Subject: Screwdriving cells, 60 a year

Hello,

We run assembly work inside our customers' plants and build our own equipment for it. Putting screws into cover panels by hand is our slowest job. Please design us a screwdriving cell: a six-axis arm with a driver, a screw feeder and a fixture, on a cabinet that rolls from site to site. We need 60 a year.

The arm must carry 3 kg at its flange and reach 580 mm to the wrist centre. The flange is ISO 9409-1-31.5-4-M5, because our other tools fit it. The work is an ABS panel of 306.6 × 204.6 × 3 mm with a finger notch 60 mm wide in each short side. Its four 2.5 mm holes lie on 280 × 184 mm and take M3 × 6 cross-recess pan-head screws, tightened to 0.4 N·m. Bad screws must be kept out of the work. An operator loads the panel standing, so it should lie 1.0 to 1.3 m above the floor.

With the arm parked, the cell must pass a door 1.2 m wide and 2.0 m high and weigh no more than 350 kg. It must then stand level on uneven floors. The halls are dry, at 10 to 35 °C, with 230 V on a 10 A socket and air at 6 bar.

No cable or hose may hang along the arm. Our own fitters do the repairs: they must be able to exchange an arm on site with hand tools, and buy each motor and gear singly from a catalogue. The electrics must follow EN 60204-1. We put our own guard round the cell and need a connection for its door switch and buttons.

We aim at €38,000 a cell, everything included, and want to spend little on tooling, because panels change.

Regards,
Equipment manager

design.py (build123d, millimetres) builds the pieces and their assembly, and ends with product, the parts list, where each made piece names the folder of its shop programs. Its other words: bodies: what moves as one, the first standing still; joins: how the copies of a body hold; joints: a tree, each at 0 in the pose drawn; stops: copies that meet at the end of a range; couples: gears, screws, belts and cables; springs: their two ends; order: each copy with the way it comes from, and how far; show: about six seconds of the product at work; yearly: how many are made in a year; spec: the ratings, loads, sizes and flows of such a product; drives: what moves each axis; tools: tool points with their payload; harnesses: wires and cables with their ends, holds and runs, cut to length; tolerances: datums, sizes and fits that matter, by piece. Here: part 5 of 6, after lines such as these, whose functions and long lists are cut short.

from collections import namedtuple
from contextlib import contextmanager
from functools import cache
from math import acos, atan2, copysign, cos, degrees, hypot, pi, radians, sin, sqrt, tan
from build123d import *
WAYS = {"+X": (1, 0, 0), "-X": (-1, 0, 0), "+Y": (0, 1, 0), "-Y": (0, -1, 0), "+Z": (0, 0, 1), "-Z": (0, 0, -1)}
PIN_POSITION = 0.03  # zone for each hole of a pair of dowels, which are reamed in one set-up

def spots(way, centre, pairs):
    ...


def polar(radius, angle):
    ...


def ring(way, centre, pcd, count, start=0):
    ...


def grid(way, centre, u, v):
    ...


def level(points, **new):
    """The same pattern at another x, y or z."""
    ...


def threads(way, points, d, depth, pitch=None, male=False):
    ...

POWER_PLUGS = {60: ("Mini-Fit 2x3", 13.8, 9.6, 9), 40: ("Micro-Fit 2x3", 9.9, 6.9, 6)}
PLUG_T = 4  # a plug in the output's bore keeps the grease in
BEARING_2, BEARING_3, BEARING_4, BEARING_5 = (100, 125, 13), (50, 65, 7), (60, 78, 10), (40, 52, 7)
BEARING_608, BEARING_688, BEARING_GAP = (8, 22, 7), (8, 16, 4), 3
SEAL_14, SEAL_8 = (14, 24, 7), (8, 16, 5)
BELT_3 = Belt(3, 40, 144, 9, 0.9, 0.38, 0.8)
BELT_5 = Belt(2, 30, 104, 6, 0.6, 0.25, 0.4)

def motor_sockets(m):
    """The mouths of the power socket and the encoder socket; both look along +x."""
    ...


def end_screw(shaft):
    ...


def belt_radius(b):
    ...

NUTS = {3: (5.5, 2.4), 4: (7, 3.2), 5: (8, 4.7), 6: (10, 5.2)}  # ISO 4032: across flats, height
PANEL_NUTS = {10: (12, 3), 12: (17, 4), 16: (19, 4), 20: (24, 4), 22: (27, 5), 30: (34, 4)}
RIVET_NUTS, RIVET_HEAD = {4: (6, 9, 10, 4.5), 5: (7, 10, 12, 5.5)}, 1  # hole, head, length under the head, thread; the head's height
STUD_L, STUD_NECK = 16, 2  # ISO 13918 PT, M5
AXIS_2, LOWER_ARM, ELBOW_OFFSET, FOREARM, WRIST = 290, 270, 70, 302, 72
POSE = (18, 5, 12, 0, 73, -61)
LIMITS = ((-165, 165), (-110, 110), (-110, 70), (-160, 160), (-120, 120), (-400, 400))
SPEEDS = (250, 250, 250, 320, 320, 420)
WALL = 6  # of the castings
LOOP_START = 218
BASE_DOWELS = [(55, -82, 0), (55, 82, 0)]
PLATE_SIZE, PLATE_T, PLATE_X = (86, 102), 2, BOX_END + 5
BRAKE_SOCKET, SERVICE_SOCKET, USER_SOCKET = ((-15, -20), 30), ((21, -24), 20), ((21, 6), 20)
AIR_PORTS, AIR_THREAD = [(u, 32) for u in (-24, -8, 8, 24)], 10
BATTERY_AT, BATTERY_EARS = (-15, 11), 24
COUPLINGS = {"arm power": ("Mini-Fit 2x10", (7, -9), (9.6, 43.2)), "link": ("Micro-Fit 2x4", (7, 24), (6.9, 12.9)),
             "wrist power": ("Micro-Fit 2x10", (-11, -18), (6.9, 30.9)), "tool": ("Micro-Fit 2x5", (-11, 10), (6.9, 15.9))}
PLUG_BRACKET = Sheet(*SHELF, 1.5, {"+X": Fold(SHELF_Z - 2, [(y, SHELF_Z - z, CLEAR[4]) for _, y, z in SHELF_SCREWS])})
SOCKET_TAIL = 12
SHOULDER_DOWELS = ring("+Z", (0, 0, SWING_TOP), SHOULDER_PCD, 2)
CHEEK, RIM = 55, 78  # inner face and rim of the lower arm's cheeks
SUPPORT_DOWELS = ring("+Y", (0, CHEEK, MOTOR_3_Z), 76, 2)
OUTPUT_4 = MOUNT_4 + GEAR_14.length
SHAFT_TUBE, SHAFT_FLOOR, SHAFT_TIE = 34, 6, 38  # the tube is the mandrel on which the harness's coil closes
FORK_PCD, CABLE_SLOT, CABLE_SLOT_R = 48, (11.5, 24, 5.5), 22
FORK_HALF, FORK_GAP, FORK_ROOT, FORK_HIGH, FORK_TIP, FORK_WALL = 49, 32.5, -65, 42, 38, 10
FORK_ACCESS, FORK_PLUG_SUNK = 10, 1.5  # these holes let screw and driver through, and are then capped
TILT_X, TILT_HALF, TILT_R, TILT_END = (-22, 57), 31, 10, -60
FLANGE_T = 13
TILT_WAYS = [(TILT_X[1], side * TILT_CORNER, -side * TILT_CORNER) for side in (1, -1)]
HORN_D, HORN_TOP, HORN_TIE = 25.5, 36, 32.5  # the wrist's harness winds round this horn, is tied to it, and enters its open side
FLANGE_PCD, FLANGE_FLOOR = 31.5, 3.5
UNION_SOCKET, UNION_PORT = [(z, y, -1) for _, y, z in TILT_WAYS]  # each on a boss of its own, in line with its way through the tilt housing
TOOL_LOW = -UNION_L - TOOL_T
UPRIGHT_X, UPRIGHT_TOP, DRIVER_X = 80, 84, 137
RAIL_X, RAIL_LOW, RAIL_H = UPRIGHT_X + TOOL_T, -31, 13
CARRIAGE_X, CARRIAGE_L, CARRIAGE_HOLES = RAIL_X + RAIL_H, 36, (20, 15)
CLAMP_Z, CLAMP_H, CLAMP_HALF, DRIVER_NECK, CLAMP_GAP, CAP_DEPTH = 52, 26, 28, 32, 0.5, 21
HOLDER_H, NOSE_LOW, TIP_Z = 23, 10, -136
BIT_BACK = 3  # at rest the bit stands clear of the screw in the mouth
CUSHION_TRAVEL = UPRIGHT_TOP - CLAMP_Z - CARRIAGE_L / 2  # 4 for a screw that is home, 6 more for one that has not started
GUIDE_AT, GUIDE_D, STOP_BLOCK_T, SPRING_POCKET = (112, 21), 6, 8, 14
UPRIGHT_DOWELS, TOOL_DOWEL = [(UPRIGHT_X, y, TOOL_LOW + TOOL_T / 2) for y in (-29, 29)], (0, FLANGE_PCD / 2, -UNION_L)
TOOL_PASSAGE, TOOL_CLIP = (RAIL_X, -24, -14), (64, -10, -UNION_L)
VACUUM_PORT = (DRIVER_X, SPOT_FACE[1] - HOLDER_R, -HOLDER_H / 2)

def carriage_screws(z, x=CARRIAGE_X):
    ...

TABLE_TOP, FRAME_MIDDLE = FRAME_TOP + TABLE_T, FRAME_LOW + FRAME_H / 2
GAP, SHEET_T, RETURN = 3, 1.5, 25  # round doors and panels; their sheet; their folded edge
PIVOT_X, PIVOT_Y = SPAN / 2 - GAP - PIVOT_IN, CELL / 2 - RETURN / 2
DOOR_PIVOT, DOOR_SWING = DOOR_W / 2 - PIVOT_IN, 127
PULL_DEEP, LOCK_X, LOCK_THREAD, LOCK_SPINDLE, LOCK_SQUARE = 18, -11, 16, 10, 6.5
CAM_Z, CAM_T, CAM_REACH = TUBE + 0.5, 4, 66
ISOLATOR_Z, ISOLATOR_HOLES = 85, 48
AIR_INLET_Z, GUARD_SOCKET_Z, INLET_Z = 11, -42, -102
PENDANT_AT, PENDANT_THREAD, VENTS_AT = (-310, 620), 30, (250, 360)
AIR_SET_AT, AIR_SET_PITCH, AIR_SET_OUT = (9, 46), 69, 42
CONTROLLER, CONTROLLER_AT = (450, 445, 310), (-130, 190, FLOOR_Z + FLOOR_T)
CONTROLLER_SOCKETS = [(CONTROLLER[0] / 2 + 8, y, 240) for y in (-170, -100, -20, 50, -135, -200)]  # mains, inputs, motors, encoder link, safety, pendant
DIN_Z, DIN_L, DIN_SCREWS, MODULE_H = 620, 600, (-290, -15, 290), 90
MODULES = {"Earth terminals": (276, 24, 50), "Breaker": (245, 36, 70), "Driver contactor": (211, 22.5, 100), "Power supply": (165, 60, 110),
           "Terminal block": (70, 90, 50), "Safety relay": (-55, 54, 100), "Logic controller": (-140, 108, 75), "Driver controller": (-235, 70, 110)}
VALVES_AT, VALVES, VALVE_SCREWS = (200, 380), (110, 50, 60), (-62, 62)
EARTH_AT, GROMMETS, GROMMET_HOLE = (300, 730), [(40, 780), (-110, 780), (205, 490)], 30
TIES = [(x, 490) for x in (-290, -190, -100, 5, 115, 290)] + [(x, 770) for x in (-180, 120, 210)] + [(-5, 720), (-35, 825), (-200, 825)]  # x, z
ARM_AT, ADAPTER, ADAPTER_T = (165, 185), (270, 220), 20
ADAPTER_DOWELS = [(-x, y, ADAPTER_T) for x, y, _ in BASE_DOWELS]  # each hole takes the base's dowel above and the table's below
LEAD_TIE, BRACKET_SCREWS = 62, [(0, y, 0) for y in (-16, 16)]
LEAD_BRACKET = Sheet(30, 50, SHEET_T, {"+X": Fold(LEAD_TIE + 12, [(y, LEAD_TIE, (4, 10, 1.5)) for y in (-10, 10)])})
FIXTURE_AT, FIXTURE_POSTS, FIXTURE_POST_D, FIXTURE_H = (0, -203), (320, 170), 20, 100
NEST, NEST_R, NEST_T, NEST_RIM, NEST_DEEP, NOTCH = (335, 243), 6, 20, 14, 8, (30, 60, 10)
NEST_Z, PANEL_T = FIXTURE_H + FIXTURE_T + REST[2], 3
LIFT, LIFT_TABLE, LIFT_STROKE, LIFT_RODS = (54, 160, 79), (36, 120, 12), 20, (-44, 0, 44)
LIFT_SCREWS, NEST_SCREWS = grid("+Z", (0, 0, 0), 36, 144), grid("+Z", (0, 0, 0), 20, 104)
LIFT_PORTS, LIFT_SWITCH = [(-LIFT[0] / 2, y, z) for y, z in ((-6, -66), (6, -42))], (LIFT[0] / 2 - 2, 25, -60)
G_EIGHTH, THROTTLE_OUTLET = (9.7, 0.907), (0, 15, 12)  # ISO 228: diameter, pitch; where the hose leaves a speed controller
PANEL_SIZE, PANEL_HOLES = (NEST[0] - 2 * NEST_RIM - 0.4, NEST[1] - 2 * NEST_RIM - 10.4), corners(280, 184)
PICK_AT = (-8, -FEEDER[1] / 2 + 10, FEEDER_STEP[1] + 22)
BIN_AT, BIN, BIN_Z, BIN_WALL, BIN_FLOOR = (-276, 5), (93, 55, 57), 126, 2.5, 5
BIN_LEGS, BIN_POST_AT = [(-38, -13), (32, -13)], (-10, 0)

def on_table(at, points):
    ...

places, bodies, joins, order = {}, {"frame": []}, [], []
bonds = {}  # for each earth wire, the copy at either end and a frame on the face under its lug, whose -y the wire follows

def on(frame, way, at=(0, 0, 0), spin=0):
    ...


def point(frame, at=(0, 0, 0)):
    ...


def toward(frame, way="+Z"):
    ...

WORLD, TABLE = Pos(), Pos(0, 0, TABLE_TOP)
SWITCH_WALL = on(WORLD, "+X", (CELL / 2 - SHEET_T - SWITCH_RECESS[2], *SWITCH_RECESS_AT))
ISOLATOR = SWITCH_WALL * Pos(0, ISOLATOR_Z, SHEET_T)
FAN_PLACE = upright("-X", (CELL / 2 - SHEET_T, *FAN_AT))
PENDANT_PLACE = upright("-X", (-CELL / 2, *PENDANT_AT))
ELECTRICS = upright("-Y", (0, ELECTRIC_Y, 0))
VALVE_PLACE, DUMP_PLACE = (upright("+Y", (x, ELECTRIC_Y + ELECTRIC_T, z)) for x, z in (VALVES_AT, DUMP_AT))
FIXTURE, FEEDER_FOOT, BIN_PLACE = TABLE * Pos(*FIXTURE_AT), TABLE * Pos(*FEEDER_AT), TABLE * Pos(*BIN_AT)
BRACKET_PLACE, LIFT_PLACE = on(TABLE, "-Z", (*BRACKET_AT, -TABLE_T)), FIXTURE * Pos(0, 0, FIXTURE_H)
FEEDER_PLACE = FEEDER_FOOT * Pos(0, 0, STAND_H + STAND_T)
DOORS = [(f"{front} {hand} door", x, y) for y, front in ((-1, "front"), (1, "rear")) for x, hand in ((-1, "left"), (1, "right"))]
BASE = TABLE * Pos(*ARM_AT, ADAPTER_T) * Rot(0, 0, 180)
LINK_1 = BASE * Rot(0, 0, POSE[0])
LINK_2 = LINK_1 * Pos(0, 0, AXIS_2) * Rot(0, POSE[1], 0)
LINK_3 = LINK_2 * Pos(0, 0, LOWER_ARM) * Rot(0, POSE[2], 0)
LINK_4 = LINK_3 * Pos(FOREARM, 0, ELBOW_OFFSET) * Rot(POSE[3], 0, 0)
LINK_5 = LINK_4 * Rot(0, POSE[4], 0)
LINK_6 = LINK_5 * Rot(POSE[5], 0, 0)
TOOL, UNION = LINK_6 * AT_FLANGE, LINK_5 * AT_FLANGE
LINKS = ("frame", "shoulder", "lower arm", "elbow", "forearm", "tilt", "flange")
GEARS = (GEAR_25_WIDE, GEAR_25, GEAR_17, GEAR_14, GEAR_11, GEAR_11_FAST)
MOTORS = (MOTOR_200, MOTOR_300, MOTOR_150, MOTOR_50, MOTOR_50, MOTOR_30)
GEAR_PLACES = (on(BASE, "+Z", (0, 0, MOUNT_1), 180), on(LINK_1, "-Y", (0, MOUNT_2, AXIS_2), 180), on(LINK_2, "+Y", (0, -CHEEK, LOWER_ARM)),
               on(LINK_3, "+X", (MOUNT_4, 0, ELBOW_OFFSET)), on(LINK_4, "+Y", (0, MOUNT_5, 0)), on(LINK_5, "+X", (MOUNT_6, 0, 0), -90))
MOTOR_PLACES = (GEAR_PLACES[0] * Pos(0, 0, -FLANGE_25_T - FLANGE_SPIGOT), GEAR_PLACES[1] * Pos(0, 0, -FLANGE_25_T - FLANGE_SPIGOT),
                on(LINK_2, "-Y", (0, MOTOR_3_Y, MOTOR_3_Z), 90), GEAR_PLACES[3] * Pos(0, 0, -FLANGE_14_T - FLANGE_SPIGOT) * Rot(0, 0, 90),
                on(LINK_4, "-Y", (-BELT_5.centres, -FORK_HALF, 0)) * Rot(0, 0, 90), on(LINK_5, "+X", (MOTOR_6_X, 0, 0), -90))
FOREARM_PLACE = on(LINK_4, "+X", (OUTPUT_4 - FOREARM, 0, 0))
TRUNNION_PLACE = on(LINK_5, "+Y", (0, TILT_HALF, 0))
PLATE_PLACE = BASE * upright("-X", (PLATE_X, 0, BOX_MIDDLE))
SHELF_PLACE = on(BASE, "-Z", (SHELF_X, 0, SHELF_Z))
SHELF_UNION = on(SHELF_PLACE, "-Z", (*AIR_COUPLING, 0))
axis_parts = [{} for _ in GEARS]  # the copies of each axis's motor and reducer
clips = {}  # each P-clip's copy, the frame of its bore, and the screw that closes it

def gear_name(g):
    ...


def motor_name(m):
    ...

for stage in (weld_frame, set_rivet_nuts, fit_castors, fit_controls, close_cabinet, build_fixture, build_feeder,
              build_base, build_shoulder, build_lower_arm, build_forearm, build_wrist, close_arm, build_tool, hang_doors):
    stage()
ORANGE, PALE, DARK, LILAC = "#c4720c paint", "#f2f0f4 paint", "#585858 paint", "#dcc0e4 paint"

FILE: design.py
CAST, ALUMINIUM, STEEL, SHEET_STEEL, SHAFT_STEEL, STAINLESS = (
    "aluminium A356", "aluminium 6061-T6", "mild steel S235", "steel DC01", "steel C45", "stainless steel 304")
FINE_PITCH = {10: 1, 12: 1, 16: 1.5, 20: 1.5, 22: 1.5, 30: 1.5}
pieces = {}


def made(material, finish, *names, **more):
    for name in names:
        pieces[name] = {"folder": name.lower().replace(" ", "_"), "material": material, "finish": finish, **more}


def bought(what, name, material, finish, grams=None, **more):
    pieces[name] = {"bought": what, "material": material, "finish": finish, **({"grams": round(grams, 1)} if grams else {}), **more}


def panel_thread(d, length=SOCKET_TAIL):
    return threads("+Z", [(0, 0, 0)], d, length, FINE_PITCH[d], male=True)


# The castings are solution treated and aged to T6 before they are machined
made(CAST, ORANGE, "Base", "Swing plate", "Shoulder", "Lower arm", "Arm support", "Arm cover", "Elbow housing", "Wrist fork")
made("PA12", ORANGE, "Connector box", "Elbow cover", "Wrist cover", "Tilt cover")
made("PA12", "#c4c6dc paint", "Reject bin")

made(ALUMINIUM, ORANGE, "Tilt housing", "Connector plate")
made(ALUMINIUM, "aluminium", "Large motor flange", "Small motor flange", "Jack block", "Input cap", "Trunnion", "Clip post",
     "Tool plate", "Back plate", "Stop block", "Driver clamp", "Clamp cap", "Nozzle holder", "Post holder", "Fixture plate",
     "Nest rest", "Bin foot", "Bin leg", "Bin post")
made(ALUMINIUM, "#8e8e8e anodised aluminium", "Table", "Dust ring", "Forearm shaft")
made(ALUMINIUM, "#8c9cc0 anodised aluminium", "Adapter plate")
made(ALUMINIUM, "#a060b0 anodised aluminium", "Fixture post")
made(ALUMINIUM, "#f0c8a0 anodised aluminium", "Nest")
made(SHAFT_STEEL, "steel", "Elbow input shaft", "Wrist input shaft")
made(SHAFT_STEEL, "blackened steel", "Tool flange", "Shoulder stop", "Elbow stop", "Large clamp ring", "Small clamp ring")
made(SHAFT_STEEL, "zinc steel", "Motor plate")
made("stainless steel 303", "stainless steel", "Guide rod", "Nozzle")
made(STAINLESS, "stainless steel", "Suction tube", "Stripper plate")
made("spring steel", "steel", "Cushion spring", "Nozzle spring")
made("brass C360", "brass", "Bit bush", "Bush cup", "Pivot bush")
made(STEEL, PALE, "Frame post", "Door rail", "Cross beam", "Mullion", "Table tab", "Castor pad")
made(STEEL, LILAC, "Side rail")
made(SHEET_STEEL, LILAC, "Service panel", "Button panel")
made(SHEET_STEEL, PALE, "Switch recess", "Air recess", "Floor", "Feeder stand", "Feeder shelf")
made(SHEET_STEEL, DARK, "Door", "Label door")
made("galvanised steel DX51D", "zinc steel", "Electrical plate", "Plug bracket", "Lead bracket")
made("FR4", "green", "Encoder board")

for m in dict.fromkeys(MOTORS):
    name, what = motor_name(m), f"AC servo motor {m.watts} W 200 V, {m.torque} N m, with 24 V brake and absolute encoder"
    bought(what, f"{name} stator", "steel", "black paint", 0.55 * m.grams)
    bought(what, f"{name} rotor", "steel", "steel", 0.2 * m.grams, threads=threads("+Z", [(0, 0, m.shaft_length)], end_screw(m.shaft), 9))
    bought(what, f"{name} brake", "steel", "dark grey paint", 0.2 * m.grams)
    bought(what, f"{name} encoder", "PBT-GF30", "black plastic", 0.05 * m.grams)
for g in dict.fromkeys(GEARS):
    name, what = gear_name(g), f"strain wave reducer size {g.size}, {g.ratio}:1, {g.rated} N m, with crossed roller bearing"
    what += " for 258 N m of tilt" * bool(g.race)
    bought(what, f"{name} housing", "steel", "steel", 0.68 * g.grams)
    bought(what, f"{name} flexspline", "steel", "steel", 0.23 * g.grams,
           threads=threads("+Z", ring("+Z", (0, 0, g.length), g.out_pcd, g.out_count), g.out_screw, g.bearing - 2))
    bought(what, f"{name} wave generator", "steel", "steel", 0.09 * g.grams)
    bought(what, f"{name} O-ring", "rubber NBR", "black rubber")
for bore in (*[g.bore for g in GEARS], FORK_ACCESS):
    bought(f"sealing cap {bore} x {PLUG_T}, NBR over a thin cup", f"Sealing plug {bore}", "rubber NBR", "black rubber")
for name, (bore, od, width), grams in (
        ("Shoulder bearing", BEARING_2, 310), ("Elbow bearing", BEARING_3, 52), ("Forearm bearing", BEARING_4, 106),
        ("Wrist bearing", BEARING_5, 33), ("Bearing 608", BEARING_608, 12), ("Bearing 688", BEARING_688, 3)):
    for part, share in (("inner", 0.45), ("outer", 0.55)):
        bought(f"sealed ball bearing {bore} x {od} x {width}, C3", f"{name} {part} ring", "bearing steel 100Cr6", "steel", share * grams)
for bore, od, width in (SEAL_14, SEAL_8):
    bought(f"radial shaft seal {bore} x {od} x {width} NBR", f"Shaft seal {bore}", "rubber NBR", "black rubber")
for name, b in (("Elbow", BELT_3), ("Wrist", BELT_5)):
    root = belt_radius(b) - b.land - b.tooth
    bought(f"toothed pulley GT{b.pitch}, {b.teeth} teeth, bore 8 with keyway", f"{name} pulley", "aluminium", "aluminium",
           threads=threads("+X", [(root, 0, b.width / 2 + 1)], 3, root - 4))
    bought(f"toothed belt GT{b.pitch} {2 * b.centres + b.pitch * b.teeth} x {b.width}", f"{name} belt", "rubber CR", "black rubber")
for d in (5, 7, 8, 9, 11, 12):
    bought(f"P-clip {d} mm, nylon", f"P-clip {d}", "PA6", "black plastic")
for d, (_, _, length, thread) in RIVET_NUTS.items():
    bought(f"blind rivet nut M{d}, flat head, sheet 0.5-3, steel", f"Rivet nut M{d}", "zinc steel", "zinc steel",
           threads=threads("+Z", [(0, 0, thread - length)], d, thread))
for d in FINE_PITCH:
    bought(f"panel nut M{d} x {FINE_PITCH[d]}", f"Panel nut M{d}", "brass", "nickel", threads=threads("-Z", [(0, 0, 0)], d, PANEL_NUTS[d][1], FINE_PITCH[d]))
for name, what, d, finish, grams in (
        ("Brake release socket", "round panel socket, 12 ways, 250 V 5 A", 30, "nickel", 60),
        ("Signal socket", "round panel socket, 12 ways, 49 V 2 A", 20, "nickel", 25),
        ("Mains inlet", "round mains inlet, 3 ways, 250 V 16 A", 30, "grey plastic", 45),
        ("Air union", "push-in bulkhead union for 3 mm hose", AIR_THREAD, "nickel", 8),
        ("Air inlet", "push-in bulkhead union for 6 mm hose", 16, "nickel", 20),
        ("Emergency stop", "emergency stop button 22 mm, two break contacts, 24 V 2 A", 22, "red plastic", 70),
        ("Mode switch", "key switch 22 mm, automatic or teach, two changeover contacts, 24 V 2 A", 22, "black plastic", 70),
        ("Fault lamp", "LED pilot lamp 22 mm, 24 V 0.5 W", 22, "yellow plastic", 25),
        ("Pendant socket", "round panel socket for the teach pendant, 17 ways, 49 V 2 A", PENDANT_THREAD, "nickel", 60),
        ("Start button", "push button 22 mm, one make contact, 24 V 2 A", 22, "green plastic", 40),
        ("Reset button", "blue push button 22 mm, one make contact, 24 V 2 A", 22, "blue plastic", 40)):
    bought(what, name, "PA6-GF30" if "plastic" in finish else "brass", finish, grams, threads=panel_thread(d))
pieces["Pendant socket"]["threads"] += threads("+Z", [(0, 0, 11)], PENDANT_THREAD - 1, 8.5, 1, male=True)
bought("bridging plug for the pendant socket", "Bridging plug", "brass", "nickel", 45, threads=threads("-Z", [(0, 0, 2.5)], PENDANT_THREAD - 1, 11, 1))
for name, what, grams in (
        ("Breaker", "two-pole circuit breaker 230 V C10, three-way output terminals", 240), ("Power supply", "power supply 230 V to 24 V 10 A, fused outputs", 900),
        ("Terminal block", "row of terminals, 24 V and 0 V, with 2 A fuses", 200),
        ("Safety relay", "configurable safety relay 24 V 6 A, six two-channel inputs, five pairs of safe outputs, feedback inputs, manual reset", 300),
        ("Driver contactor", "pair of safety contactors in series, two poles 230 V 6 A, 24 V coils, with mirror contacts", 180),
        ("Earth terminals", "four earth terminals 2.5 mm2, bridged, one wire a clamp", 50),
        ("Logic controller", "logic controller 24 V, 12 inputs, one IO-Link port, 8 outputs in two groups, DeviceNet", 300),
        ("Driver controller", "screwdriver controller 230 V, output 48 V limited to 4 A, with 24 V enable input", 650)):
    bought(what + ", for DIN rail", name, "PC-ABS V0", "light grey plastic", grams)

CASTOR, DRIVER = "levelling castor 250 kg, plate 90 x 90", "screwdriver servo motor 48 V 60 W, 1.8 N m, 1000 rpm, with magnet chuck"
ISOLATOR_UNIT, FAN_UNIT = "main isolator switch, two poles, 230 V 20 A", "fan 120 x 25, motor 24 V 3 W, with finger guards"
FEEDER_UNIT, LIFT_UNIT = "screw feeder for M3, 24 V 12 W", "guided air cylinder, bore 40, stroke 20, with rubber end cushions and a magnetic sensor"
UNION_UNIT, GUIDE_UNIT = "rotary feed-through: slip ring 6 x 5 A and one air way", "miniature linear guide, size 12, rail 115, two carriages"
bought(CASTOR, "Castor body", "aluminium", "#3fa9b0 paint", 900)
bought(CASTOR, "Castor wheel", "PA6", "#c040c0 plastic", 80)
bought(CASTOR, "Castor foot", "steel", "#707070 paint", 300)
bought(CASTOR, "Castor thumb wheel", "PA6", "white plastic", 40)
bought(ISOLATOR_UNIT, "Isolator plate", "PC V0", "#e8d060 plastic", 50,
       threads=threads("-Z", grid("+Z", (0, 0, 0), ISOLATOR_HOLES, ISOLATOR_HOLES), 4, 10))
bought(ISOLATOR_UNIT, "Isolator knob", "PC V0", "#e8dca0 plastic", 20)
bought(ISOLATOR_UNIT, "Isolator contacts", "PA6-GF30 V0", "black plastic", 120)
bought(FAN_UNIT, "Fan frame", "PBT-GF30", "#484848 plastic", 120)
bought(FAN_UNIT, "Fan rotor", "PBT-GF30", "#484848 plastic", 60)
bought(FEEDER_UNIT, "Feeder body", "steel", "#dcdce6 paint", 2700)
bought(FEEDER_UNIT, "Feeder cheek", "steel", "#6e6a80 paint", 200)
bought(FEEDER_UNIT, "Feeder lid", "PC", "#e4eefa plastic", 25)
bought(FEEDER_UNIT, "Feeder disc", "steel", "steel", 25)
bought(LIFT_UNIT, "Lift body", "aluminium", "aluminium", 1400,
       threads=threads("+Z", LIFT_SCREWS, 8, 14) + threads("-X", LIFT_PORTS, G_EIGHTH[0], 6.5, G_EIGHTH[1]))
bought(LIFT_UNIT, "Lift table", "steel", "steel", 700, threads=threads("+Z", level(NEST_SCREWS, z=NEST_Z - FIXTURE_H), 6, LIFT_TABLE[2]))
bought(LIFT_UNIT, "Lift switch", "PA6", "black plastic", 5)
bought("one-way flow control G1/8, meter-in, elbow for 4 mm hose", "Speed controller", "brass", "nickel", 18,
       threads=threads("+Z", [(0, 0, 0)], G_EIGHTH[0], 5, G_EIGHTH[1], male=True))
bought(UNION_UNIT, "Feed-through rotor", "aluminium", "aluminium", 90)
bought(UNION_UNIT, "Feed-through stator", "aluminium", "black paint", 70, threads=threads("+Z", [UNION_PORT], 5, 6))
bought(GUIDE_UNIT, "Slide rail", "steel", "steel", 70)
bought(GUIDE_UNIT, "Carriage", "steel", "steel", 35, threads=threads("+X", carriage_screws(0), 3, 4.5))
bought(DRIVER, "Driver body", "aluminium", "#d8d8e0 paint", 520)
bought(DRIVER, "Driver chuck", "steel", "steel", 30)
bought("driver bit PH1, 4 mm shank, 163 long, hardened", "Driver bit", "tool steel", "steel")
bought("laser height sensor 24 V 1 W, IO-Link", "Height sensor", "aluminium", "#d8d8e0 paint", 70)
bought("push-in fitting M5 for 3 mm hose", "Vacuum fitting", "brass", "nickel", 4, threads=threads("+Z", [(0, 0, 0)], 5, 4, male=True))
bought("robot controller 230 V 600 W, six servo drives, brake outputs, two-channel safe torque off and teach speed, pendant port", "Robot controller", "steel", "dark grey paint", 28500)
bought("valve island 24 V 3 W: 5/3 valve with vented centre and a 1 bar regulator on one port, vacuum ejector with vacuum sensor, blow-off valve",
       "Valve island", "aluminium", "aluminium", 520)
bought("safety dump valve G1/4, two monitored channels, soft start, 24 V 3 W", "Dump valve", "aluminium", "aluminium", 480)
bought("air set G1/4: filter, regulator with gauge, mist separator", "Air set", "aluminium", "#303030 paint", 950,
       threads=threads("-Z", ring("+Z", (0, 0, 0), AIR_SET_PITCH, 2), 6, 12))
bought("inductive sensor 24 V with M12 nose, 4 mm on all metals", "Nest sensor", "brass", "#d8d8e0 paint", 45,
       threads=threads("-Z", [(0, 0, 0)], 12, 30, 1, male=True))
bought("encoder battery pack, lithium 3.6 V, not rechargeable, with fuse", "Battery", "ABS", "black plastic", 22,
       threads=threads("-Z", ring("+Z", (0, 0, 0), BATTERY_EARS, 2), 3, 7))
bought("weld stud M5 x 16, ISO 13918 PT, steel 4.8, copper plated", "Earth weld stud", STEEL, "copper plated steel",
       threads=threads("+Z", [(0, 0, STUD_L)], 5, STUD_L - STUD_NECK, male=True))
bought("workpiece: cover panel", "Work panel", "ABS", "#fbc596 plastic", prop=True)
bought("DIN rail 35 x 7.5, 600 long", "DIN rail", "steel", "zinc steel")
bought("grommet for a 30 mm hole", "Grommet", "rubber EPDM", "black rubber")
bought("flanged cable bush 21 x 24 x 30", "Table bush", "rubber EPDM", "black rubber")
bought("flanged cable bush 53 x 56 x 30", "Lead bush", "rubber EPDM", "black rubber")
bought("magnetic door catch 40 N", "Magnetic catch", "PA6", "black plastic", 20)
LOCK_UNIT = "recessed pull 62 x 84 with quarter-turn lock, double-bit key and detent"
bought(LOCK_UNIT, "Door pull", "PA6-GF30", "black plastic",
       threads=threads("+Z", [(LOCK_X, 0, CAM_Z - 0.1)], LOCK_THREAD, CAM_Z - 0.1 - PULL_DEEP, FINE_PITCH[LOCK_THREAD], male=True))
bought(LOCK_UNIT, "Lock spindle", "zinc", "black paint", threads=threads("+Z", [(0, 0, CAM_Z + CAM_T)], 4, 10))
bought("cam 66 x 4 for a quarter-turn lock", "Lock cam", "zinc steel", "zinc steel")
bought("clamping stirrup for a recessed pull", "Pull stirrup", "zinc steel", "zinc steel")
bought("polyurethane buffer sleeve 9.7 x 16 x 12, 95 Shore A", "Stop buffer", "TPU", "black rubber")
bought("hardened dowel pin 10 m6 x 30, ISO 8734", "Stop pin", "bearing steel 100Cr6", "steel")
bought("buffer pad 9 x 14 x 4, 90 Shore A", "Stop pad", "rubber NBR", "black rubber")
bought("spacer sleeve 8.1 x 11 x 3", "Pulley spacer", "steel", "steel")
bought("spacer sleeve 18 x 21.9 x 3", "Bearing spacer", "steel", "steel")
bought("parallel key 2 x 2 x 8, DIN 6885 A", "Pulley key", SHAFT_STEEL, "steel")
bought("bullet-nosed locating pin 4 m6 x 16, hardened and ground", "Locating pin", "steel", "steel")
bought("shim washer 5.5 x 15, from a set of 0.5 to 6 thick", "Shim", "zinc steel", "zinc steel")
bought("toothed lock washer M5, DIN 6798 A", "Toothed washer", "zinc steel", "zinc steel")
bought("blanking plug for a 3 mm push-in union", "Blanking plug", "PA6", "black plastic")
for name in ("Tower tape", "Wall tape"):
    bought(f"self-adhesive nylon slide tape 0.3 thick, cut for the {name.split()[0].lower()}", name, "PA6", "white plastic", flexible=True)

STANDARDS = {"Screw": "ISO4762", "Button screw": "ISO7380", "Set screw": "ISO4026", "Nut": "ISO4032", "Washer": "ISO7089", "Dowel": "ISO2338"}
for name in places:
    kind, _, size = name.rpartition(" ")
    if kind in STANDARDS:
        pieces[name] = {"bought": f"{STANDARDS[kind]} {size}"}
pieces |= {"Earth stud": {"bought": "ISO4762 M5x20"}, "Earth screw": {"bought": "ISO4762 M5x12"}, "Earth nut": {"bought": "ISO4032 M5"},
           "Insert M3": {"bought": "INSERT M3x6"}}


def dowelled(way, mouths):
    """Datum A is the joint face, which looks along way; B and C are the two dowel holes in it."""
    inside = [list(Vector(p) - Vector(WAYS[way]) * 3) for p in mouths]
    return {"datums": [list(spots(way, mouths[0], [(0, 4)])[0]), *inside],
            "features": [{"at": at, "size": "H7", "position": PIN_POSITION} for at in inside]}


tolerances = {"Table": dowelled("+Z", on_table(ARM_AT, ADAPTER_DOWELS)), "Adapter plate": dowelled("+Z", ADAPTER_DOWELS),
              "Base": dowelled("-Z", BASE_DOWELS),
              "Swing plate": dowelled("+Z", SHOULDER_DOWELS), "Shoulder": dowelled("-Z", SHOULDER_DOWELS),
              "Lower arm": dowelled("+Y", SUPPORT_DOWELS), "Arm support": dowelled("-Y", SUPPORT_DOWELS),
              "Tool plate": dowelled("+X", UPRIGHT_DOWELS), "Back plate": dowelled("-X", UPRIGHT_DOWELS),
              "Tool flange": {"datums": [[0, FLANGE_PCD / 2, FLANGE_T], [0, 0, FLANGE_T - 3]],  # face and recess of ISO 9409-1
                              "features": [{"at": [x, 0, FLANGE_T - 3], "size": "H7", "position": PIN_POSITION} for x in (0, FLANGE_PCD / 2)]}}

# ---------------------------------------------------------------------------------------------- motion

AXES = ((BASE, "+Z"), (LINK_2, "+Y"), (LINK_3, "+Y"), (LINK_4, "+X"), (LINK_5, "+Y"), (LINK_6, "+X"))
TORQUES = ((57, 170), (85, 217), (31, 70), (7.8, 23), (5, 11), (3.5, 8.3))  # rated and peak at each joint, N m; the controller holds axis 2 to 70% of its peak
joints, couples, drives = [], [], []


def joint(name, kind, fixed, moves, frame, way, at=(0, 0, 0), **more):
    joints.append({"name": name, "type": kind, "on": fixed, "moves": moves, "at": point(frame, at), "axis": toward(frame, way), **more})


for k, ((frame, way), g, parts) in enumerate(zip(AXES, GEARS, axis_parts)):
    axis, rotor, shaft = f"axis {k + 1}", f"rotor {k + 1}", f"input {k + 1}"
    through = lambda place: Pos(place.position) * Location((0, 0, 0), frame.orientation)
    joint(axis, "hinge", LINKS[k], LINKS[k + 1], through(GEAR_PLACES[k] * Pos(0, 0, g.length - g.bearing / 2)), way,
          range=[limit - POSE[k] for limit in LIMITS[k]])
    joint(rotor, "hinge", LINKS[k], rotor, through(MOTOR_PLACES[k]), way)
    couples.append({"follows": shaft if "belt" in parts else rotor, "drive": axis, "ratio": -g.ratio,
                    "between": [parts["generator"], parts["flexspline"]], "unit": True})
    if "belt" in parts:
        joint(shaft, "hinge", LINKS[k], shaft, through(GEAR_PLACES[k]), way)
        couples.append({"follows": rotor, "drive": shaft, "between": [parts["driver"], parts["driven"]], "belt": parts["belt"]})
    drives.append({"joint": axis, "by": [parts["stator"], parts["rotor"]], "rated": TORQUES[k][0], "peak": TORQUES[k][1],
                   "speed": SPEEDS[k], "brake": True})

joint("cushion", "slide", "flange", "driver", TOOL, "+Z", (CARRIAGE_X, 0, CLAMP_Z), range=[0, CUSHION_TRAVEL], holds_by="load")
joint("nozzle", "slide", "driver", "nozzle", TOOL, "+Z", (*GUIDE_AT, 0), range=[0, NOSE_LOW], holds_by="load")
joint("spindle", "hinge", "driver", "spindle", TOOL, "-Z", (DRIVER_X, 0, NOSE_LOW))
joint("lift", "slide", "frame", "nest", FIXTURE, "+Z", (0, 0, FIXTURE_H), range=[0, LIFT_STROKE])
joint("bin", "slide", "frame", "bin", BIN_PLACE, "+Z", (*BIN_LEGS[0], BIN_Z), range=[0, 20], loose=True)
joint("fan", "hinge", "frame", "fan", FAN_PLACE, "+Z")
joint("isolator", "hinge", "frame", "isolator knob", ISOLATOR, "+Z", range=[0, 90], holds_by=["Isolator knob-1", "Isolator contacts-1"])
for n, (body, x, y) in enumerate(DOORS, 1):  # open they swing freely; shut and not yet locked, a 40 N magnet holds each by its lip
    lock = f"{body} lock"
    joint(lock, "hinge", body, lock, places["Lock spindle"][n - 1], "+Z", (0, 0, 2 * PULL_DEEP), range=[-90, 0], holds_by=[f"Lock spindle-{n}", f"Door pull-{n}"])
    joint(body, "hinge", "frame", body, WORLD, (0, 0, -x * y), (x * PIVOT_X, y * PIVOT_Y, FRAME_MIDDLE), range=[0, DOOR_SWING], holds_by="hand",
          after={lock: 0})
drives += [{"joint": "spindle", "by": ["Driver body-1", "Driver chuck-1"], "rated": 0.45, "peak": 1.8, "speed": 6000},
           {"joint": "lift", "by": ["Lift body-1", "Lift table-1"], "rated": 600, "peak": 750, "speed": 100},
           {"joint": "fan", "by": ["Fan frame-1", "Fan rotor-1"], "rated": 0.005, "peak": 0.01, "speed": 12000}]


def over(spot, height, heading):
    """The axes' values that hold the nozzle upright at a height over a spot, with the tool pointing along heading."""
    x, y = (v - out - middle for v, out, middle in zip(spot, polar(DRIVER_X, heading), ARM_AT))
    out, up = hypot(x, y), spot[2] + height - TIP_Z + WRIST - LINK_2.position.Z
    reach, upper = hypot(out, up), hypot(FOREARM, ELBOW_OFFSET)
    corner = lambda a, b, opposite: degrees(acos((a ** 2 + b ** 2 - opposite ** 2) / (2 * a * b)))
    swing, lean = degrees(atan2(-y, -x)), degrees(atan2(out, up)) - corner(LOWER_ARM, reach, upper)
    bend = 90 + degrees(atan2(ELBOW_OFFSET, FOREARM)) - corner(LOWER_ARM, upper, reach)
    angles = swing, lean, bend, 0, 90 - lean - bend, swing + 180 - heading
    return {f"axis {k + 1}": round(angle - POSE[k], 2) for k, angle in enumerate(angles)}


pick = point(FEEDER_PLACE, (PICK_AT[0], PICK_AT[1] - 8, PICK_AT[2]))
hole = point(FIXTURE, (*PANEL_HOLES[1], NEST_Z + NEST_T - NEST_DEEP + PANEL_T + LIFT_STROKE))
show = [{"move": over(pick, 70, 200) | {"lift": LIFT_STROKE}, "seconds": 0.8},
        {"move": over(pick, 0.7, 200), "seconds": 0.4},
        {"move": over(pick, 90, 200), "seconds": 0.4},
        {"move": over(point(FIXTURE), 380, 250) | {"axis 4": 60, "axis 5": -25}, "seconds": 1},
        {"move": over(hole, 60, 270), "seconds": 1},
        {"move": over(hole, 7, 270), "seconds": 0.4},
        {"move": over(hole, -6.3, 270) | {"nozzle": BIT_BACK, "cushion": 4, "spindle": 4320, "fan": 1800}, "seconds": 0.8, "steady": True},
        {"move": over(hole, 80, 270) | {"nozzle": 0, "cushion": 0}, "seconds": 0.4},
        {"move": {f"axis {k + 1}": 0 for k in range(len(AXES))} | {"lift": 0}, "seconds": 1.2}]

# ---------------------------------------------------------------------------------------------- wiring
# 230 V 4.5 A: inlet, isolator, breaker C10, then the robot controller, the 24 V supply and, through its contactors, the driver controller.
# Earth: the inlet, these three and the electrical plate each have a clamp of their own on the earth terminals. The plate is bonded
# to the frame, and the frame to table, side panels, doors and the arm's base, with one lug a stud.
# Each motor, and the link on whose bare seat it is bolted, has a 0.75 mm2 earth wire of its own: under 0.1 ohm to the wrist.
# 200 V drives, in the controller: U, V, W to each of the six motors (1.5, 2, 1.2, 0.6, 0.6, 0.5 A; three times that at peak).
# 24 V 1.8 A, from the controller's brake outputs: a pair to each brake; the socket on the base calls for their release.
# 24 V 0.2 A, from the controller: the encoder board, whose 5 V 1 A and 3.6 V battery feed the six encoders.
# Encoders 1 to 3 have a screened pair each, and 4 to 6 share one as a bus; all six angles reach the drives over the link, 8000 times a second.
# Every screen has a pin in each plug. It is earthed at the controller or the encoder's case, and on the base, by a lug or the board's screws.
# 48 V, from the driver controller through arm and feed-through: the screwdriver, 1.25 A running and 4 A at its peak torque.
# Screwdriver and height sensor each answer on one digital 24 V line, which needs no screen.
# 24 V 10 A, from the supply through 2 A fuses: safety relay, fan, and logic controller with its feeder, sensors and lamp.
# Its 0 V is earthed at the supply, so that a wire that touches metal blows its fuse and starts nothing.
# The logic controller waits for the raised nest (NEST_UP) and for a screw at the feeder (READY), on the nozzle (HELD) and at its torque
# (TIGHT or FAILED). Over DeviceNet it sends the arm to feeder, hole or reject bin, and passes on the height of panel and screw head.
# After a failed screw it lights the fault lamp and keeps the nest raised until start is pressed.
# The stop buttons and the guard open both channels of the safety relay. Until it is reset, the drives have no torque (two channels,
# each with its return), the driver controller no mains and the valves no supply; the dump valve vents the air, and the nest sinks by its 35 N.
# With the key turned to teach, the pendant's enabling switch takes the guard's place for the arm alone, at 250 mm/s.
# The guard round the cell is its user's. It closes on the posts beside the button panel, which stays outside; the guard socket takes
# its door switch, and a stop, reset and start at its loading window.
# Air, 6 bar: inlet, air set, dump valve, valve island, then the lift, throttled to 100 mm/s. It is lowered at 1 bar: 141 N with the nest's weight.
# Vacuum: from the island's ejector through the arm to the nozzle.


def end(copy, by, frame, at, out, row=None, **more):
    return {"on": copy, "by": by, "at": point(frame, at), "out": toward(frame, out), **({"row": toward(frame, row)} if row else {}), **more}


def hold(frame, at, along, **how):
    return {**how, "at": point(frame, at), "along": toward(frame, along)}


def clipped(*keys):
    """Each clip closes on its bundle as its screw goes in."""
    return {key: hold(bore, (0, 0, 0), "+Y", by=clip, after=screw) for key in keys for clip, bore, screw in [clips[key]]}


def tied(*numbers, off=5):
    return {f"t{n}": hold(ELECTRICS, (*TIES[n], off), "+X", tie="Electrical plate-1") for n in numbers}


def braided(*run):
    return {"via": list(run), "cover": "braid"}


def sleeved(*run):
    return {"via": list(run), "cover": "sleeve"}


def fanned(breakout, ends, lengths):
    return [[key, length, breakout] for key, length in zip(ends, lengths)]


def led(frame, *points):
    return [point(frame, p) for p in points]


def terminals(name, side, across=0, out=25, pitch=4):
    """A row of terminals on the top (1) or the underside (-1) of a module."""
    return end(f"{name}-1", "ferrule", ELECTRICS, (MODULES[name][0] + across, DIN_Z + side * MODULE_H / 2, out), (0, side, 0), "+X", pitch=pitch)


def cable(kind, d, start, to, nets, amps, first=(1, 1)):
    """The cores go to neighbouring pins, from the first one at each end."""
    colours = iter(("brown", "blue", "black", "white", "grey", "pink", "violet", "red", "yellow", "green"))
    return {"kind": kind, "d": d, "from": start, "to": to,
            "cores": [[net, str(k + first[0]), str(k + first[1]), *(("drain", 0) if net == "SCREEN" else (next(colours), amps))]
                      for k, net in enumerate(nets.split())]}


def control_cable(start, pin, to, nets, amps=0.1, to_pin=1):
    count = len(nets.split())
    return cable(f"{count}x0.14 cable", {4: 3.9, 5: 4.2, 6: 4.5, 7: 4.7, 8: 4.9}.get(count, 3.5), start, to, nets, amps, (pin, to_pin))


def singles(start, to, nets, size, amps, first=1):
    colours = ("red", "black", "white", "brown", "blue", "grey")
    return [[net, f"{start}.{k + 1}", f"{to}.{k + first}", f"{size} {colours[k + first - 1]}", amps] for k, net in enumerate(nets.split())]


def hose(d, bore, start, to):
    return {"kind": f"PU hose {d}x{bore}", "d": d, "from": start, "to": to}


def rolling_loop(start, apex, finish):
    """Out round the z axis from (radius, angle, z), a U turn at the apex angle, and back."""
    (r0, a0, z0), (r1, a1, z1) = start, finish
    bulge = degrees((z1 - z0) / (r0 + r1))
    bend = [((r0 + r1) / 2 + (r0 - r1) / 2 * c, apex + bulge * s, (z0 + z1) / 2 - (z1 - z0) / 2 * c) for c, s in (polar(1, a) for a in range(0, 181, 45))]
    return [(*polar(r, a), z) for r, a, z in [(r0, (a0 + apex) / 2, z0), *bend, (r1, (a1 + apex) / 2, z1)]]


def coiled(radii, start, turns, low, high):
    """Round the z axis from the start angle, and from the first radius to the second; it opens and closes like a clock spring as the joint turns."""
    count, (first, last) = round(8 * turns), radii
    return [(*polar(first + (last - first) * k / count, start + 45 * k), low + (high - low) * k / count) for k in range(2, count)]


def coupling(key, side, other, **more):
    """One half of a plug pair in the shelf: the arm's (-1) or the cabinet's (1)."""
    kind, at, _ = COUPLINGS[key]
    return end("Plug bracket-1", kind, SHELF_PLACE, (*at, PLUG_BRACKET.t / 2), (0, 0, side), "+Y", mates=f"{other}.{key}", **more)


def parted(parting, side, other):
    """The halves of the plug pairs between two harnesses: those toward the base (-1) or toward the tool (1)."""
    body, frame, clip, pairs = parting
    return {key: {"by": kind, "body": body, "at": point(frame, at), "out": toward(frame, (0, 0, side)), "row": toward(frame, "+X"),
                  "mates": f"{other}.{key}", "after": clips[clip][2], "fitted_in_place": True} for key, (kind, at) in pairs.items()}


def splice(body, frame, at, along):
    """Solder sleeves, where an encoder's short leads join the bus."""
    return hold(frame, at, along, by="splice", body=body, pitch=1)


def lugs(ends, *keys):
    return {key: end(copy, "ring M5", lug, (0, 0, 0), "-Y", "+Z") for key, (copy, lug) in zip(keys, ends)}


WIRED = "@reject bin"  # the cabinet is wired once the stations stand on its table
BASE_WIRED = bonds["arm"][-1][0]  # and the base on the bench, while its tower and the room of its rolling loop are open
MOTOR_AMPS, BRAKE_AMPS, DRIVER_AMPS = (1.5, 2, 1.2, 0.6, 0.6, 0.5), 0.3, 1.25
PHASE_MM2 = (0.5, 0.5, 0.34, 0.14, 0.14, 0.14)
BASE_PAIR, FINE_PAIR = ("2x0.05", 3.3), ("2xAWG30", 2.6)  # the encoders' pairs; the thin-walled one takes the tight coils of axes 4 and 5
CASE = Pos(*CONTROLLER_AT)
TWIST = on(LINK_3, "+X", (0, 0, ELBOW_OFFSET))
DRIVER_NETS, SENSOR_NETS, USER_NETS = "DRIVER+ DRIVER- DRIVER_DATA", "+24V 0V HEIGHT", "USER_1 USER_2 USER_3"
LINK_NETS, RELEASE_NETS = "+24V GND LINK_A LINK_B SCREEN", "RELEASE RELEASED"
POWER_GROUPS, SCREEN_PIN, EARTH_PIN = {"arm power": (1, 2, 3), "wrist power": (4, 5, 6)}, 19, 20
BOND_WIRE, ARM_EARTH = "2.5 mm2 flex green-yellow", "AWG16 flex green-yellow"
# Where the arm's three harnesses part, under the covers of lower arm and wrist: body, frame, the clip beyond, and each pair's kind and place
ARM_PARTING = ("lower arm", LINK_2 * Pos(0, CHEEK + WALL, 146), "high",
               {"motors": ("Micro-Fit 2x9", (0, 17, 0)), "signals": ("Micro-Fit 2x6", (0, 7, 0)), "vacuum": ("fitting", (-15, 7, 0))})
WRIST_PARTING = ("forearm", on(LINK_4, "+X", (-95, FORK_HALF, 0), -90), "fork",
                 {"motor 6": ("Micro-Fit 2x3", (0, 11, 0)), "tool signals": ("Micro-Fit 2x6", (0, 2, 0)), "tool vacuum": ("fitting", (14, 2, 0))})


def loose(rows, start, to, first):
    """Fine-stranded single wires, (net, mm2, colour, amps), on neighbouring pins from the first one at each end."""
    return [[net, f"{start}.{first[0] + k}", f"{to}.{first[1] + k}", f"{area} mm2 PTFE flex 600 V {colour}", amps]
            for k, (net, area, colour, amps) in enumerate(rows)]


def motor_wires(start, to, *motors, first=(1, 1)):
    return loose([row for n in motors for row in (
        *[(f"{phase}{n}", PHASE_MM2[n - 1], colour, MOTOR_AMPS[n - 1]) for phase, colour in zip("UVW", ("red", "white", "black"))],
        ("PE", 0.75, "green-yellow", 0), (f"BRAKE{n}+", 0.08, "brown", BRAKE_AMPS), (f"BRAKE{n}-", 0.08, "blue", BRAKE_AMPS))], start, to, first)


def tool_wires(start, to, first):
    sizes = [(0.25, colour, DRIVER_AMPS) for colour in ("orange", "violet")] + [(0.08, colour, 0.05) for colour in ("white", "brown", "blue", "black")]
    return loose([(net, *size) for net, size in zip(f"{DRIVER_NETS} {SENSOR_NETS}".split(), sizes)], start, to, first)


def encoder_supplies(legs):
    rows = [("VBAT", 0.05, "pink", 0), ("+5V", 0.14, "red", 0.15), ("GND", 0.14, "grey", 0.15)]
    return [wire for _, start, to in legs for wire in loose(rows, start, to, (4, 4))]


def encoder_pairs(legs, cores, d):
    return [cable(f"{cores} twisted screened PTFE robot cable", d, start, to, f"{name}_A {name}_B SCREEN", 0.02) for name, start, to in legs]


def motor_ends(after, *motors):
    ends = {}
    for n in motors:
        parts, place, m = axis_parts[n - 1], MOTOR_PLACES[n - 1], MOTORS[n - 1]
        for key, part, plug, at in zip("me", ("brake", "encoder"), (POWER_PLUGS[m.frame][0], "JST GH 6"), motor_sockets(m)):
            ends[f"{key}{n}"] = end(parts[part], plug, place, at, "+X", "+Y", after=after, fitted_in_place=n > 4)
    return ends


def power_cable(key, area, d, screen_pin):
    cores = [[net, str(6 * n - 5 + k), str(6 * place + k + 1), colour, amps] for place, n in enumerate(POWER_GROUPS[key])
             for k, (net, colour, amps) in enumerate([*[(f"{phase}{n}", "black", MOTOR_AMPS[n - 1]) for phase in "UVW"], ("PE", "green-yellow 0.75 mm2", 0),
                                                      (f"BRAKE{n}+", "brown", BRAKE_AMPS), (f"BRAKE{n}-", "blue", BRAKE_AMPS)])]
    return {"kind": f"18x{area} screened cable", "d": d, "from": "drives", "to": key, "cores": [*cores, ["SCREEN", str(screen_pin), str(SCREEN_PIN), "drain", 0]]}

arm_leads = {
    "name": "Arm leads", "after": WIRED,
    "ends": {
        **{key: coupling(key, 1, "Base", after="@base") for key in COUPLINGS}, **lugs(bonds["arm"], "frame"),
        "union": end("Air union-1", "fitting", SHELF_UNION, (0, 0, -SOCKET_TAIL), "-Z", after="@base"),
        "drives": end("Robot controller-1", "heavy-duty 42", CASE, CONTROLLER_SOCKETS[2], "+X", "+Y", amps=10),
        "feedback": end("Robot controller-1", "M12 8", CASE, CONTROLLER_SOCKETS[3], "+X"),
        "driver": terminals("Driver controller", 1), "height": terminals("Logic controller", 1, -20), "spare": terminals("Logic controller", 1, 10),
        "ejector": end("Valve island-1", "fitting", VALVE_PLACE, (36, VALVES[1] / 2, 14), "+Y")},
    "holds": {"plate": hold(ELECTRICS, (*GROMMETS[1], 14), "+Z"), **tied(6, off=2.4),
              "exit": hold(BRACKET_PLACE, (LEAD_BRACKET.width / 2 + 10.5, 0, LEAD_TIE), "+Z", tie="Lead bracket-1", after="@base")},
    "runs": [
        *fanned("exit", (*COUPLINGS, "union"), (136, 149, 149, 149, 149)),
        ["exit", 520, *led(WORLD, (268, 175, 530)), "drives"], ["exit", 540, *led(WORLD, (262, 232, 520)), "feedback"],
        ["exit", 185, *led(WORLD, (305, 200, 825)), "frame"],
        ["exit", 725, *led(WORLD, (255, 120, 770), (170, -220, 540)), "ejector"],
        braided("exit", 710, *led(WORLD, (240, 140, 785), (-80, -170, 775)), "plate"),
        ["driver", 135, "t6", 75, "plate"], ["height", 130, "plate"], ["spare", 120, "plate"]],
    "wires": [["PE", "frame.1", f"arm power.{EARTH_PIN}", ARM_EARTH]],
    "cables": [power_cable("arm power", 0.5, 11.2, 37), power_cable("wrist power", 0.25, 9.2, 38),
               cable("6x0.14 twisted screened cable", 5, "feedback", "link", f"{LINK_NETS} {RELEASE_NETS}", 0.2),
               cable("3x0.25 cable", 4.3, "driver", "tool", DRIVER_NETS, DRIVER_AMPS),
               control_cable("height", 1, "tool", SENSOR_NETS, 0.05, 4), control_cable("spare", 1, "tool", USER_NETS, 0.2, 7),
               hose(3, 2, "ejector", "union")]}

# Inside the arm only the encoder pairs and the board's link cable have a jacket. Wherever a bundle moves it wears a greased braid, and lies on slide tape or in a machined bore.
# The base's harness is clipped to the swing plate before that is lowered; shoulder and support are then slid on over its tail.
BASE_LEGS = [*[(f"ENC{n}", f"j{n}", f"e{n}") for n in (1, 2, 3)], ("WRIST", "j4", "signals")]
base_harness = {
    "name": "Base", "after": BASE_WIRED,
    "ends": {
        **{key: coupling(key, -1, "Arm leads") for key in COUPLINGS}, **lugs(bonds["arm"][1:], "earth", "screens"),
        "union": end("Air union-1", "fitting", SHELF_UNION, (0, 0, 7), "+Z"),
        **{f"j{n}": {"board": "Encoder board-1", "ref": f"J{n}", "keyed": "numbered sleeves"} for n in range(1, 6)},
        **motor_ends(BASE_WIRED, 1), **motor_ends(clips["low"][2], 2, 3), **parted(ARM_PARTING, -1, "Forearm")},
    "holds": {**clipped("base", "swing", "post", "low"), "box": hold(BASE, (-98, 10, 52), (1, -0.2, -0.3)), "hub": hold(LINK_1, (0, 58, 252), "+Y")},
    "runs": [
        *fanned("box", (*COUPLINGS, "union", "earth", "screens"), (26, 49, 46, 50, 65, 45, 25)),
        *[[f"j{n}", length, *led(BASE, (-142, y, 68)), "box"] for n, (length, y) in enumerate(((100, 34), (100, 28), (100, -20), (95, -12), (105, 40)), 1)],
        ["box", 70, "m1"], ["box", 80, "e1"],
        braided("box", 85, *led(BASE, (-78, -2, 38), (-69, -22, 22)), "base",
                495, *led(BASE, *rolling_loop((72, LOOP_START, 16), 319, (62, 180 + POSE[0], 157))), "swing",
                155, *led(LINK_1, (-54, 24, 162), (-38, 31, 183), (-20, 14, 222), (-5, 16, 246)), "post", 21, "hub",
                180, *led(LINK_2, (0, 90, -32), (0, 98, 5), (0, 88, 50)), "low"),
        ["hub", 85, *led(LINK_1, (-18, 78, 256), (-46, 80, 276)), "m2"], ["hub", 100, *led(LINK_1, (-22, 80, 256), (-48, 84, 276)), "e2"],
        ["low", 105, *led(LINK_2, (17, 60, 135), (10, 28, 157)), "m3"], ["low", 100, *led(LINK_2, (14, 62, 130), (8, 48, 158)), "e3"],
        *fanned("low", ARM_PARTING[3], (37, 35, 47))],
    "wires": [["PE", f"arm power.{EARTH_PIN}", "earth.1", ARM_EARTH],
              *[["SCREEN", f"{key}.{SCREEN_PIN}", "screens.1", "0.5 mm2 PTFE flex grey"] for key in POWER_GROUPS],
              *[wire for n in POWER_GROUPS["arm power"] for wire in motor_wires("arm power", f"m{n}", n, first=(6 * n - 5, 1))],
              *motor_wires("wrist power", "motors", 4, 5, 6), *tool_wires("tool", "signals", (1, 7)), *encoder_supplies(BASE_LEGS),
              *loose([(net, 0.08, "yellow", 0.1) for net in RELEASE_NETS.split()], "link", "j5", (6, 6)),
              *loose([(net, 0.14, "green", 0.2) for net in USER_NETS.split()], "tool", "j5", (7, 8))],
    "cables": [*encoder_pairs(BASE_LEGS, *BASE_PAIR), cable("4x0.05 twisted screened robot cable", 3.6, "link", "j5", LINK_NETS, 0.2), hose(3, 2, "union", "vacuum")]}

# It is tied to the forearm shaft on the bench, goes in with it, and is drawn out at the window. The shaft, turned by hand before its
# screws go in, reels in the coil of axis 4.
FOREARM_LEGS = [("WRIST", *leg) for leg in (("signals", "s4"), ("s4", "e4"), ("s4", "s5"), ("s5", "e5"), ("s5", "tool signals"))]
forearm_harness = {
    "name": "Forearm", "after": "Forearm shaft-1",
    "ends": {**parted(ARM_PARTING, 1, "Base"), **parted(WRIST_PARTING, -1, "Wrist"), **motor_ends(clips["elbow"][2], 4), **motor_ends(clips["fork"][2], 5),
             "s4": splice("elbow", LINK_3, (-24, 24, 92), "+Z"), "s5": splice("forearm", LINK_4, (-112, 44, 24), (1, 0, 1))},
    "holds": {**clipped("high", "elbow", "loop"), "shaft": hold(FOREARM_PLACE, (0, -SHAFT_TUBE / 2 - 4.2, SHAFT_TIE), "+X", tie="Forearm shaft-1"),
              "inside": hold(LINK_3, (-8, 30, 52), "+Z"), "wrist": hold(LINK_4, (-132, 32, 0), (1, 0.7, 0))},
    "runs": [
        *fanned("high", ARM_PARTING[3], (38, 35, 47)),
        braided("high", 175, *led(LINK_2, (14, 76, 232), (16, 77, 262)), *led(LINK_3, (7, 58, 10), (-6, 34, 24)), "inside",
                90, *led(LINK_3, (0, 32, 92)), "elbow", 63, *led(LINK_3, (76, 35, 110)), "loop",
                630, *led(TWIST, *coiled((29, 26), 90, 3.5, OUTPUT_4 + 4, OUTPUT_4 + SHAFT_TIE)), "shaft",
                75, *led(FOREARM_PLACE, (19, -9, 48), (CABLE_SLOT_R, -1, 66), (27, 0, 78)), "wrist"),
        ["inside", 80, *led(LINK_3, (-16, 22, 98)), "m4"], ["inside", 45, "s4", 58, "e4"],
        ["wrist", 75, *led(LINK_4, (-116, 40, 18), (-110, 22, 29)), "m5"], ["wrist", 35, "s5", 38, "e5"],
        *fanned("wrist", WRIST_PARTING[3], (44, 36, 47))],
    "wires": [*motor_wires("motors", "m4", 4), *motor_wires("motors", "m5", 5, first=(7, 1)), *motor_wires("motors", "motor 6", 6, first=(13, 1)),
              *tool_wires("signals", "tool signals", (7, 7)), *encoder_supplies(FOREARM_LEGS)],
    "cables": [*encoder_pairs(FOREARM_LEGS, *FINE_PAIR), hose(3, 2, "vacuum", "tool vacuum")]}

# It lies round axis 5 like a clock spring, between the clip on the fork and the tie on the trunnion's horn; beyond that tie nothing moves
WRIST_LEGS, WRIST_WIRED = [("WRIST", "tool signals", "e6")], "Screw M3x25-1"
wrist_harness = {
    "name": "Wrist", "after": WRIST_WIRED,
    "ends": {**parted(WRIST_PARTING, 1, "Forearm"), **motor_ends(WRIST_WIRED, 6),
             "slip": end("Feed-through stator-1", POWER_PLUGS[40][0], UNION, UNION_SOCKET, "+Z", "+X", fitted_in_place=True),
             "swivel": end("Vacuum fitting-1", "fitting", UNION * Pos(*UNION_PORT), (0, 0, 14), "+Z")},
    "holds": {**clipped("fork"), "horn": hold(TRUNNION_PLACE, (0, HORN_D / 2 + 4, HORN_TIE), "+X", tie="Trunnion-1"),
              "tilt": hold(LINK_5, (-20, 25, 0), "+X")},
    "runs": [
        *fanned("fork", WRIST_PARTING[3], (40, 39, 56)),
        braided("fork", 260, *led(on(LINK_4, "+Y"), *coiled((19, 19), -90, 1.5 + POSE[4] / 360, FORK_HALF + 5, TILT_HALF + HORN_TIE)), "horn",
                90, *led(LINK_5, (-12, 63, -9), (-8, 59, 2), (2, 50, 4), (5, 40, 0), (-3, 29, 0)), "tilt"),
        ["tilt", 135, *led(LINK_5, (-35, 24, -12), *level(TILT_WAYS[:1], x=-20), TILT_WAYS[0]), "slip"],
        ["tilt", 180, *led(LINK_5, (-42, 20, 3), (-52, 0, 8), (-42, -20, 16), *level(TILT_WAYS[1:], x=-20)), "swivel"],
        ["tilt", 60, *led(LINK_5, (-32, 24, -10), (-30, 12, -26)), "m6"], ["tilt", 65, *led(LINK_5, (-39, 22, -10), (-40, 12, -26)), "e6"]],
    "wires": [*motor_wires("motor 6", "m6", 6), *tool_wires("tool signals", "slip", (7, 1)), *encoder_supplies(WRIST_LEGS)],
    "cables": [*encoder_pairs(WRIST_LEGS, *FINE_PAIR), hose(3, 2, "tool vacuum", "swivel")]}


def plate_end(copy, at, pitch=3):
    return end(copy, "solder", PLATE_PLACE, (*at, PLATE_T - SOCKET_TAIL), "-Z", "+X", pitch=pitch)


# All that hangs on the connector plate is soldered on the bench, and unplugs at the board with the plate held off
PLATE_LEAD = 140
plate_harnesses = [
    {"name": name, "after": "Insert M3-3", "runs": [["board", PLATE_LEAD, "plate"]], "wires": singles("board", "plate", nets, "AWG26", amps),
     "ends": {"board": {"board": "Encoder board-1", "ref": ref}, "plate": far_end}}
    for name, ref, nets, amps, far_end in (
        ("Brake release", "J6", RELEASE_NETS, 0.1, plate_end("Brake release socket-1", BRAKE_SOCKET[0], 4)),
        ("User signals", "J7", USER_NETS, 0.2, plate_end("Signal socket-3", USER_SOCKET[0])),
        ("Battery", "J8", "BAT GND", 0.05, end("Battery-1", "lead", PLATE_PLACE, (*BATTERY_AT, -20), "-Z", "+X", pitch=3)),
        ("Service", "J9", "+3V3 SWDIO SWCLK GND", 0.05, plate_end("Signal socket-2", SERVICE_SOCKET[0])))]

tool_harness = {
    "name": "Tool", "after": "Screw M5x40-1",
    "ends": {"slip": end("Feed-through rotor-1", "lead", TOOL, (*polar(26, -20), -20), (*polar(1, -20), 0), (*polar(1, 70), 0), pitch=1.2),
             "swivel": end("Feed-through rotor-1", "fitting", TOOL, (*polar(26, -36), -20), (*polar(1, -36), 0)),
             "driver": end("Driver body-1", "Micro-Fit 3", TOOL, (DRIVER_X, -18, 31), "-Y", "+X"),
             "sensor": end("Height sensor-1", "JST GH 3", TOOL, (RAIL_X + 11, -11, TOOL_LOW - 7), "-Y", "+X"),
             "nozzle": end("Vacuum fitting-2", "fitting", TOOL * Pos(*VACUUM_PORT), (0, -14, 0), "-Y")},
    "holds": {"tool": hold(clips["tool"][1], (0, 0, 0), "+Y", by=clips["tool"][0]), "front": hold(TOOL * Pos(*TOOL_PASSAGE), (2, -1, -2), "+X")},
    "runs": [["slip", 45, "tool"], ["swivel", 46, "tool", 32, "front"], ["front", 80, *led(TOOL, (122, -38, 12)), "driver"],
             ["front", 35, "sensor"], ["front", 75, *led(TOOL, (112, -42, -16), (128, -50, -13)), "nozzle"]],
    "wires": singles("driver", "slip", DRIVER_NETS, "AWG22 PTFE", DRIVER_AMPS) + singles("sensor", "slip", SENSOR_NETS, "AWG26 PTFE", 0.05, 4),
    "cables": [hose(3, 2, "swivel", "nozzle")]}

LIVE, NEUTRAL, EARTH = (f"1.5 mm2 {colour}" for colour in ("brown", "blue", "green-yellow"))
SOCKET_BACK = SHEET_T - SOCKET_TAIL

mains_in = {
    "name": "Mains in", "after": WIRED,
    "ends": {"inlet": end("Mains inlet-1", "ferrule", SWITCH_WALL, (0, INLET_Z, SOCKET_BACK), "-Z", "+X", pitch=7),
             "line": end("Isolator contacts-1", "ferrule", ISOLATOR, (0, -30, -24), "-Y", "+X", pitch=12),
             "load": end("Isolator contacts-1", "ferrule", ISOLATOR, (0, -30, -48), "-Y", "+X", pitch=12),
             "breaker": terminals("Breaker", -1), "earth": terminals("Earth terminals", -1)},
    "holds": tied(5),
    "runs": [sleeved("inlet", 175, "line"), sleeved("inlet", 195, "t5", 110, "breaker"), sleeved("load", 185, "t5"),
             ["t5", 105, *led(ELECTRICS, (264, 520, 18)), "earth"]],
    "wires": [["L", "inlet.1", "line.1", LIVE, 4.5], ["N", "inlet.2", "line.2", NEUTRAL, 4.5], ["PE", "inlet.3", "earth.1", EARTH],
              ["L1", "load.1", "breaker.1", LIVE, 4.5], ["N1", "load.2", "breaker.2", NEUTRAL, 4.5]]}

mains_out = {
    "name": "Mains out", "after": WIRED,
    "ends": {"breaker": terminals("Breaker", 1), "supply": terminals("Power supply", 1), "driver": terminals("Driver controller", 1, -24),
             "earth": terminals("Earth terminals", 1, pitch=6), "contactor": terminals("Driver contactor", 1, pitch=5),
             "stud": end("Earth stud-1", "ring M5", ELECTRICS, (*EARTH_AT, NUTS[5][1]), "-Y", "+Z"),
             "controller": end("Robot controller-1", "M12 power 3", CASE, CONTROLLER_SOCKETS[0], "+X")},
    "holds": tied(7, 8, 10, 11),
    "runs": [sleeved("breaker", 130, *led(ELECTRICS, (245, 745, 15)), "t8", 90, "t7"), ["stud", 62, "earth"], ["earth", 150, *led(ELECTRICS, (272, 740, 22)), "t8"],
             sleeved("t8", 135, *led(ELECTRICS, (170, 745, 15)), "supply"), sleeved("t8", 130, *led(ELECTRICS, (186, 745, 22)), "contactor"),
             sleeved("t7", 650, *led(ELECTRICS, (60, 778, 24), (*GROMMETS[0], -10)), *led(WORLD, (210, -60, 520)), "controller"),
             sleeved("t7", 175, *led(ELECTRICS, (60, 815, 8)), "t10", 167, "t11", 190, "driver")],
    "wires": [["L2", "breaker.1", "supply.1", LIVE, 1.2], ["N2", "breaker.4", "supply.2", NEUTRAL, 1.2], ["PE", "earth.1", "supply.3", EARTH],
              ["L2", "breaker.2", "controller.1", LIVE, 2.8], ["N2", "breaker.5", "controller.2", NEUTRAL, 2.8], ["PE", "earth.2", "controller.3", EARTH],
              ["L2", "breaker.3", "contactor.1", LIVE, 0.5], ["N2", "breaker.6", "contactor.2", NEUTRAL, 0.5], ["PE", "earth.3", "driver.3", EARTH],
              ["L3", "contactor.3", "driver.1", LIVE, 0.5], ["N3", "contactor.4", "driver.2", NEUTRAL, 0.5], ["PE", "earth.4", "stud.1", BOND_WIRE]]}

supply_lead = {
    "name": "24 V supply", "after": WIRED,
    "ends": {"supply": terminals("Power supply", -1), "bus": terminals("Terminal block", -1, 30)},
    "runs": [["supply", 120, "bus"]],
    "wires": singles("supply", "bus", "+24V 0V", "1.5 mm2", 2)}

supply_earth = {
    "name": "Earth of the 24 V supply", "after": WIRED,
    "ends": {"supply": terminals("Power supply", -1, 20), "earth": terminals("Earth terminals", -1, -9)},
    "runs": [["supply", 140, "earth"]],
    "wires": [["0V>PE", "supply.1", "earth.1", EARTH]]}

SUPPLIED = (("+24V", "relay.1", 0.6), ("0V", "relay.2", 0.2), ("+24V", "logic.1", 1.2), ("0V", "logic.2", 1.5), ("0V", "driver.1", 0.1))
feeds = {
    "name": "24 V feeds", "after": WIRED,
    "ends": {"bus": terminals("Terminal block", 1, -20), "relay": terminals("Safety relay", 1),
             "logic": terminals("Logic controller", 1, 34), "driver": terminals("Driver controller", 1, 22)},
    "holds": tied(9, off=2.5),
    "runs": [["bus", 95, "t9"], ["t9", 90, "relay"], ["t9", 130, "logic"], ["t9", 230, "driver"]],
    "wires": [[net, f"bus.{pin}", to, "AWG22 black" if net == "0V" else "AWG22 red", amps] for pin, (net, to, amps) in enumerate(SUPPLIED, 1)]}

safe_feeds = {
    "name": "Safe feeds", "after": WIRED,
    "ends": {"relay": terminals("Safety relay", 1, -18), "logic": terminals("Logic controller", 1, 48), "driver": terminals("Driver controller", 1, 30)},
    "runs": [["relay", 50, "logic"], ["relay", 175, "driver"]],
    "wires": [["SAFE_24V", "relay.1", "logic.1", "AWG22 orange", 0.3], ["SAFE_24V", "relay.2", "driver.1", "AWG22 orange", 0.1]]}

driver_link = {
    "name": "Driver link", "after": WIRED,
    "ends": {"logic": terminals("Logic controller", -1, -44), "driver": terminals("Driver controller", -1)},
    "runs": [["logic", 90, "driver"]],
    "wires": singles("logic", "driver", "DRIVE REVERSE TIGHT FAILED", "AWG24", 0.1)}


def pendant_pins(y):
    return end("Pendant socket-1", "solder", PENDANT_PLACE, (0, y, -SOCKET_TAIL), "-Z", "+X", pitch=2.5)
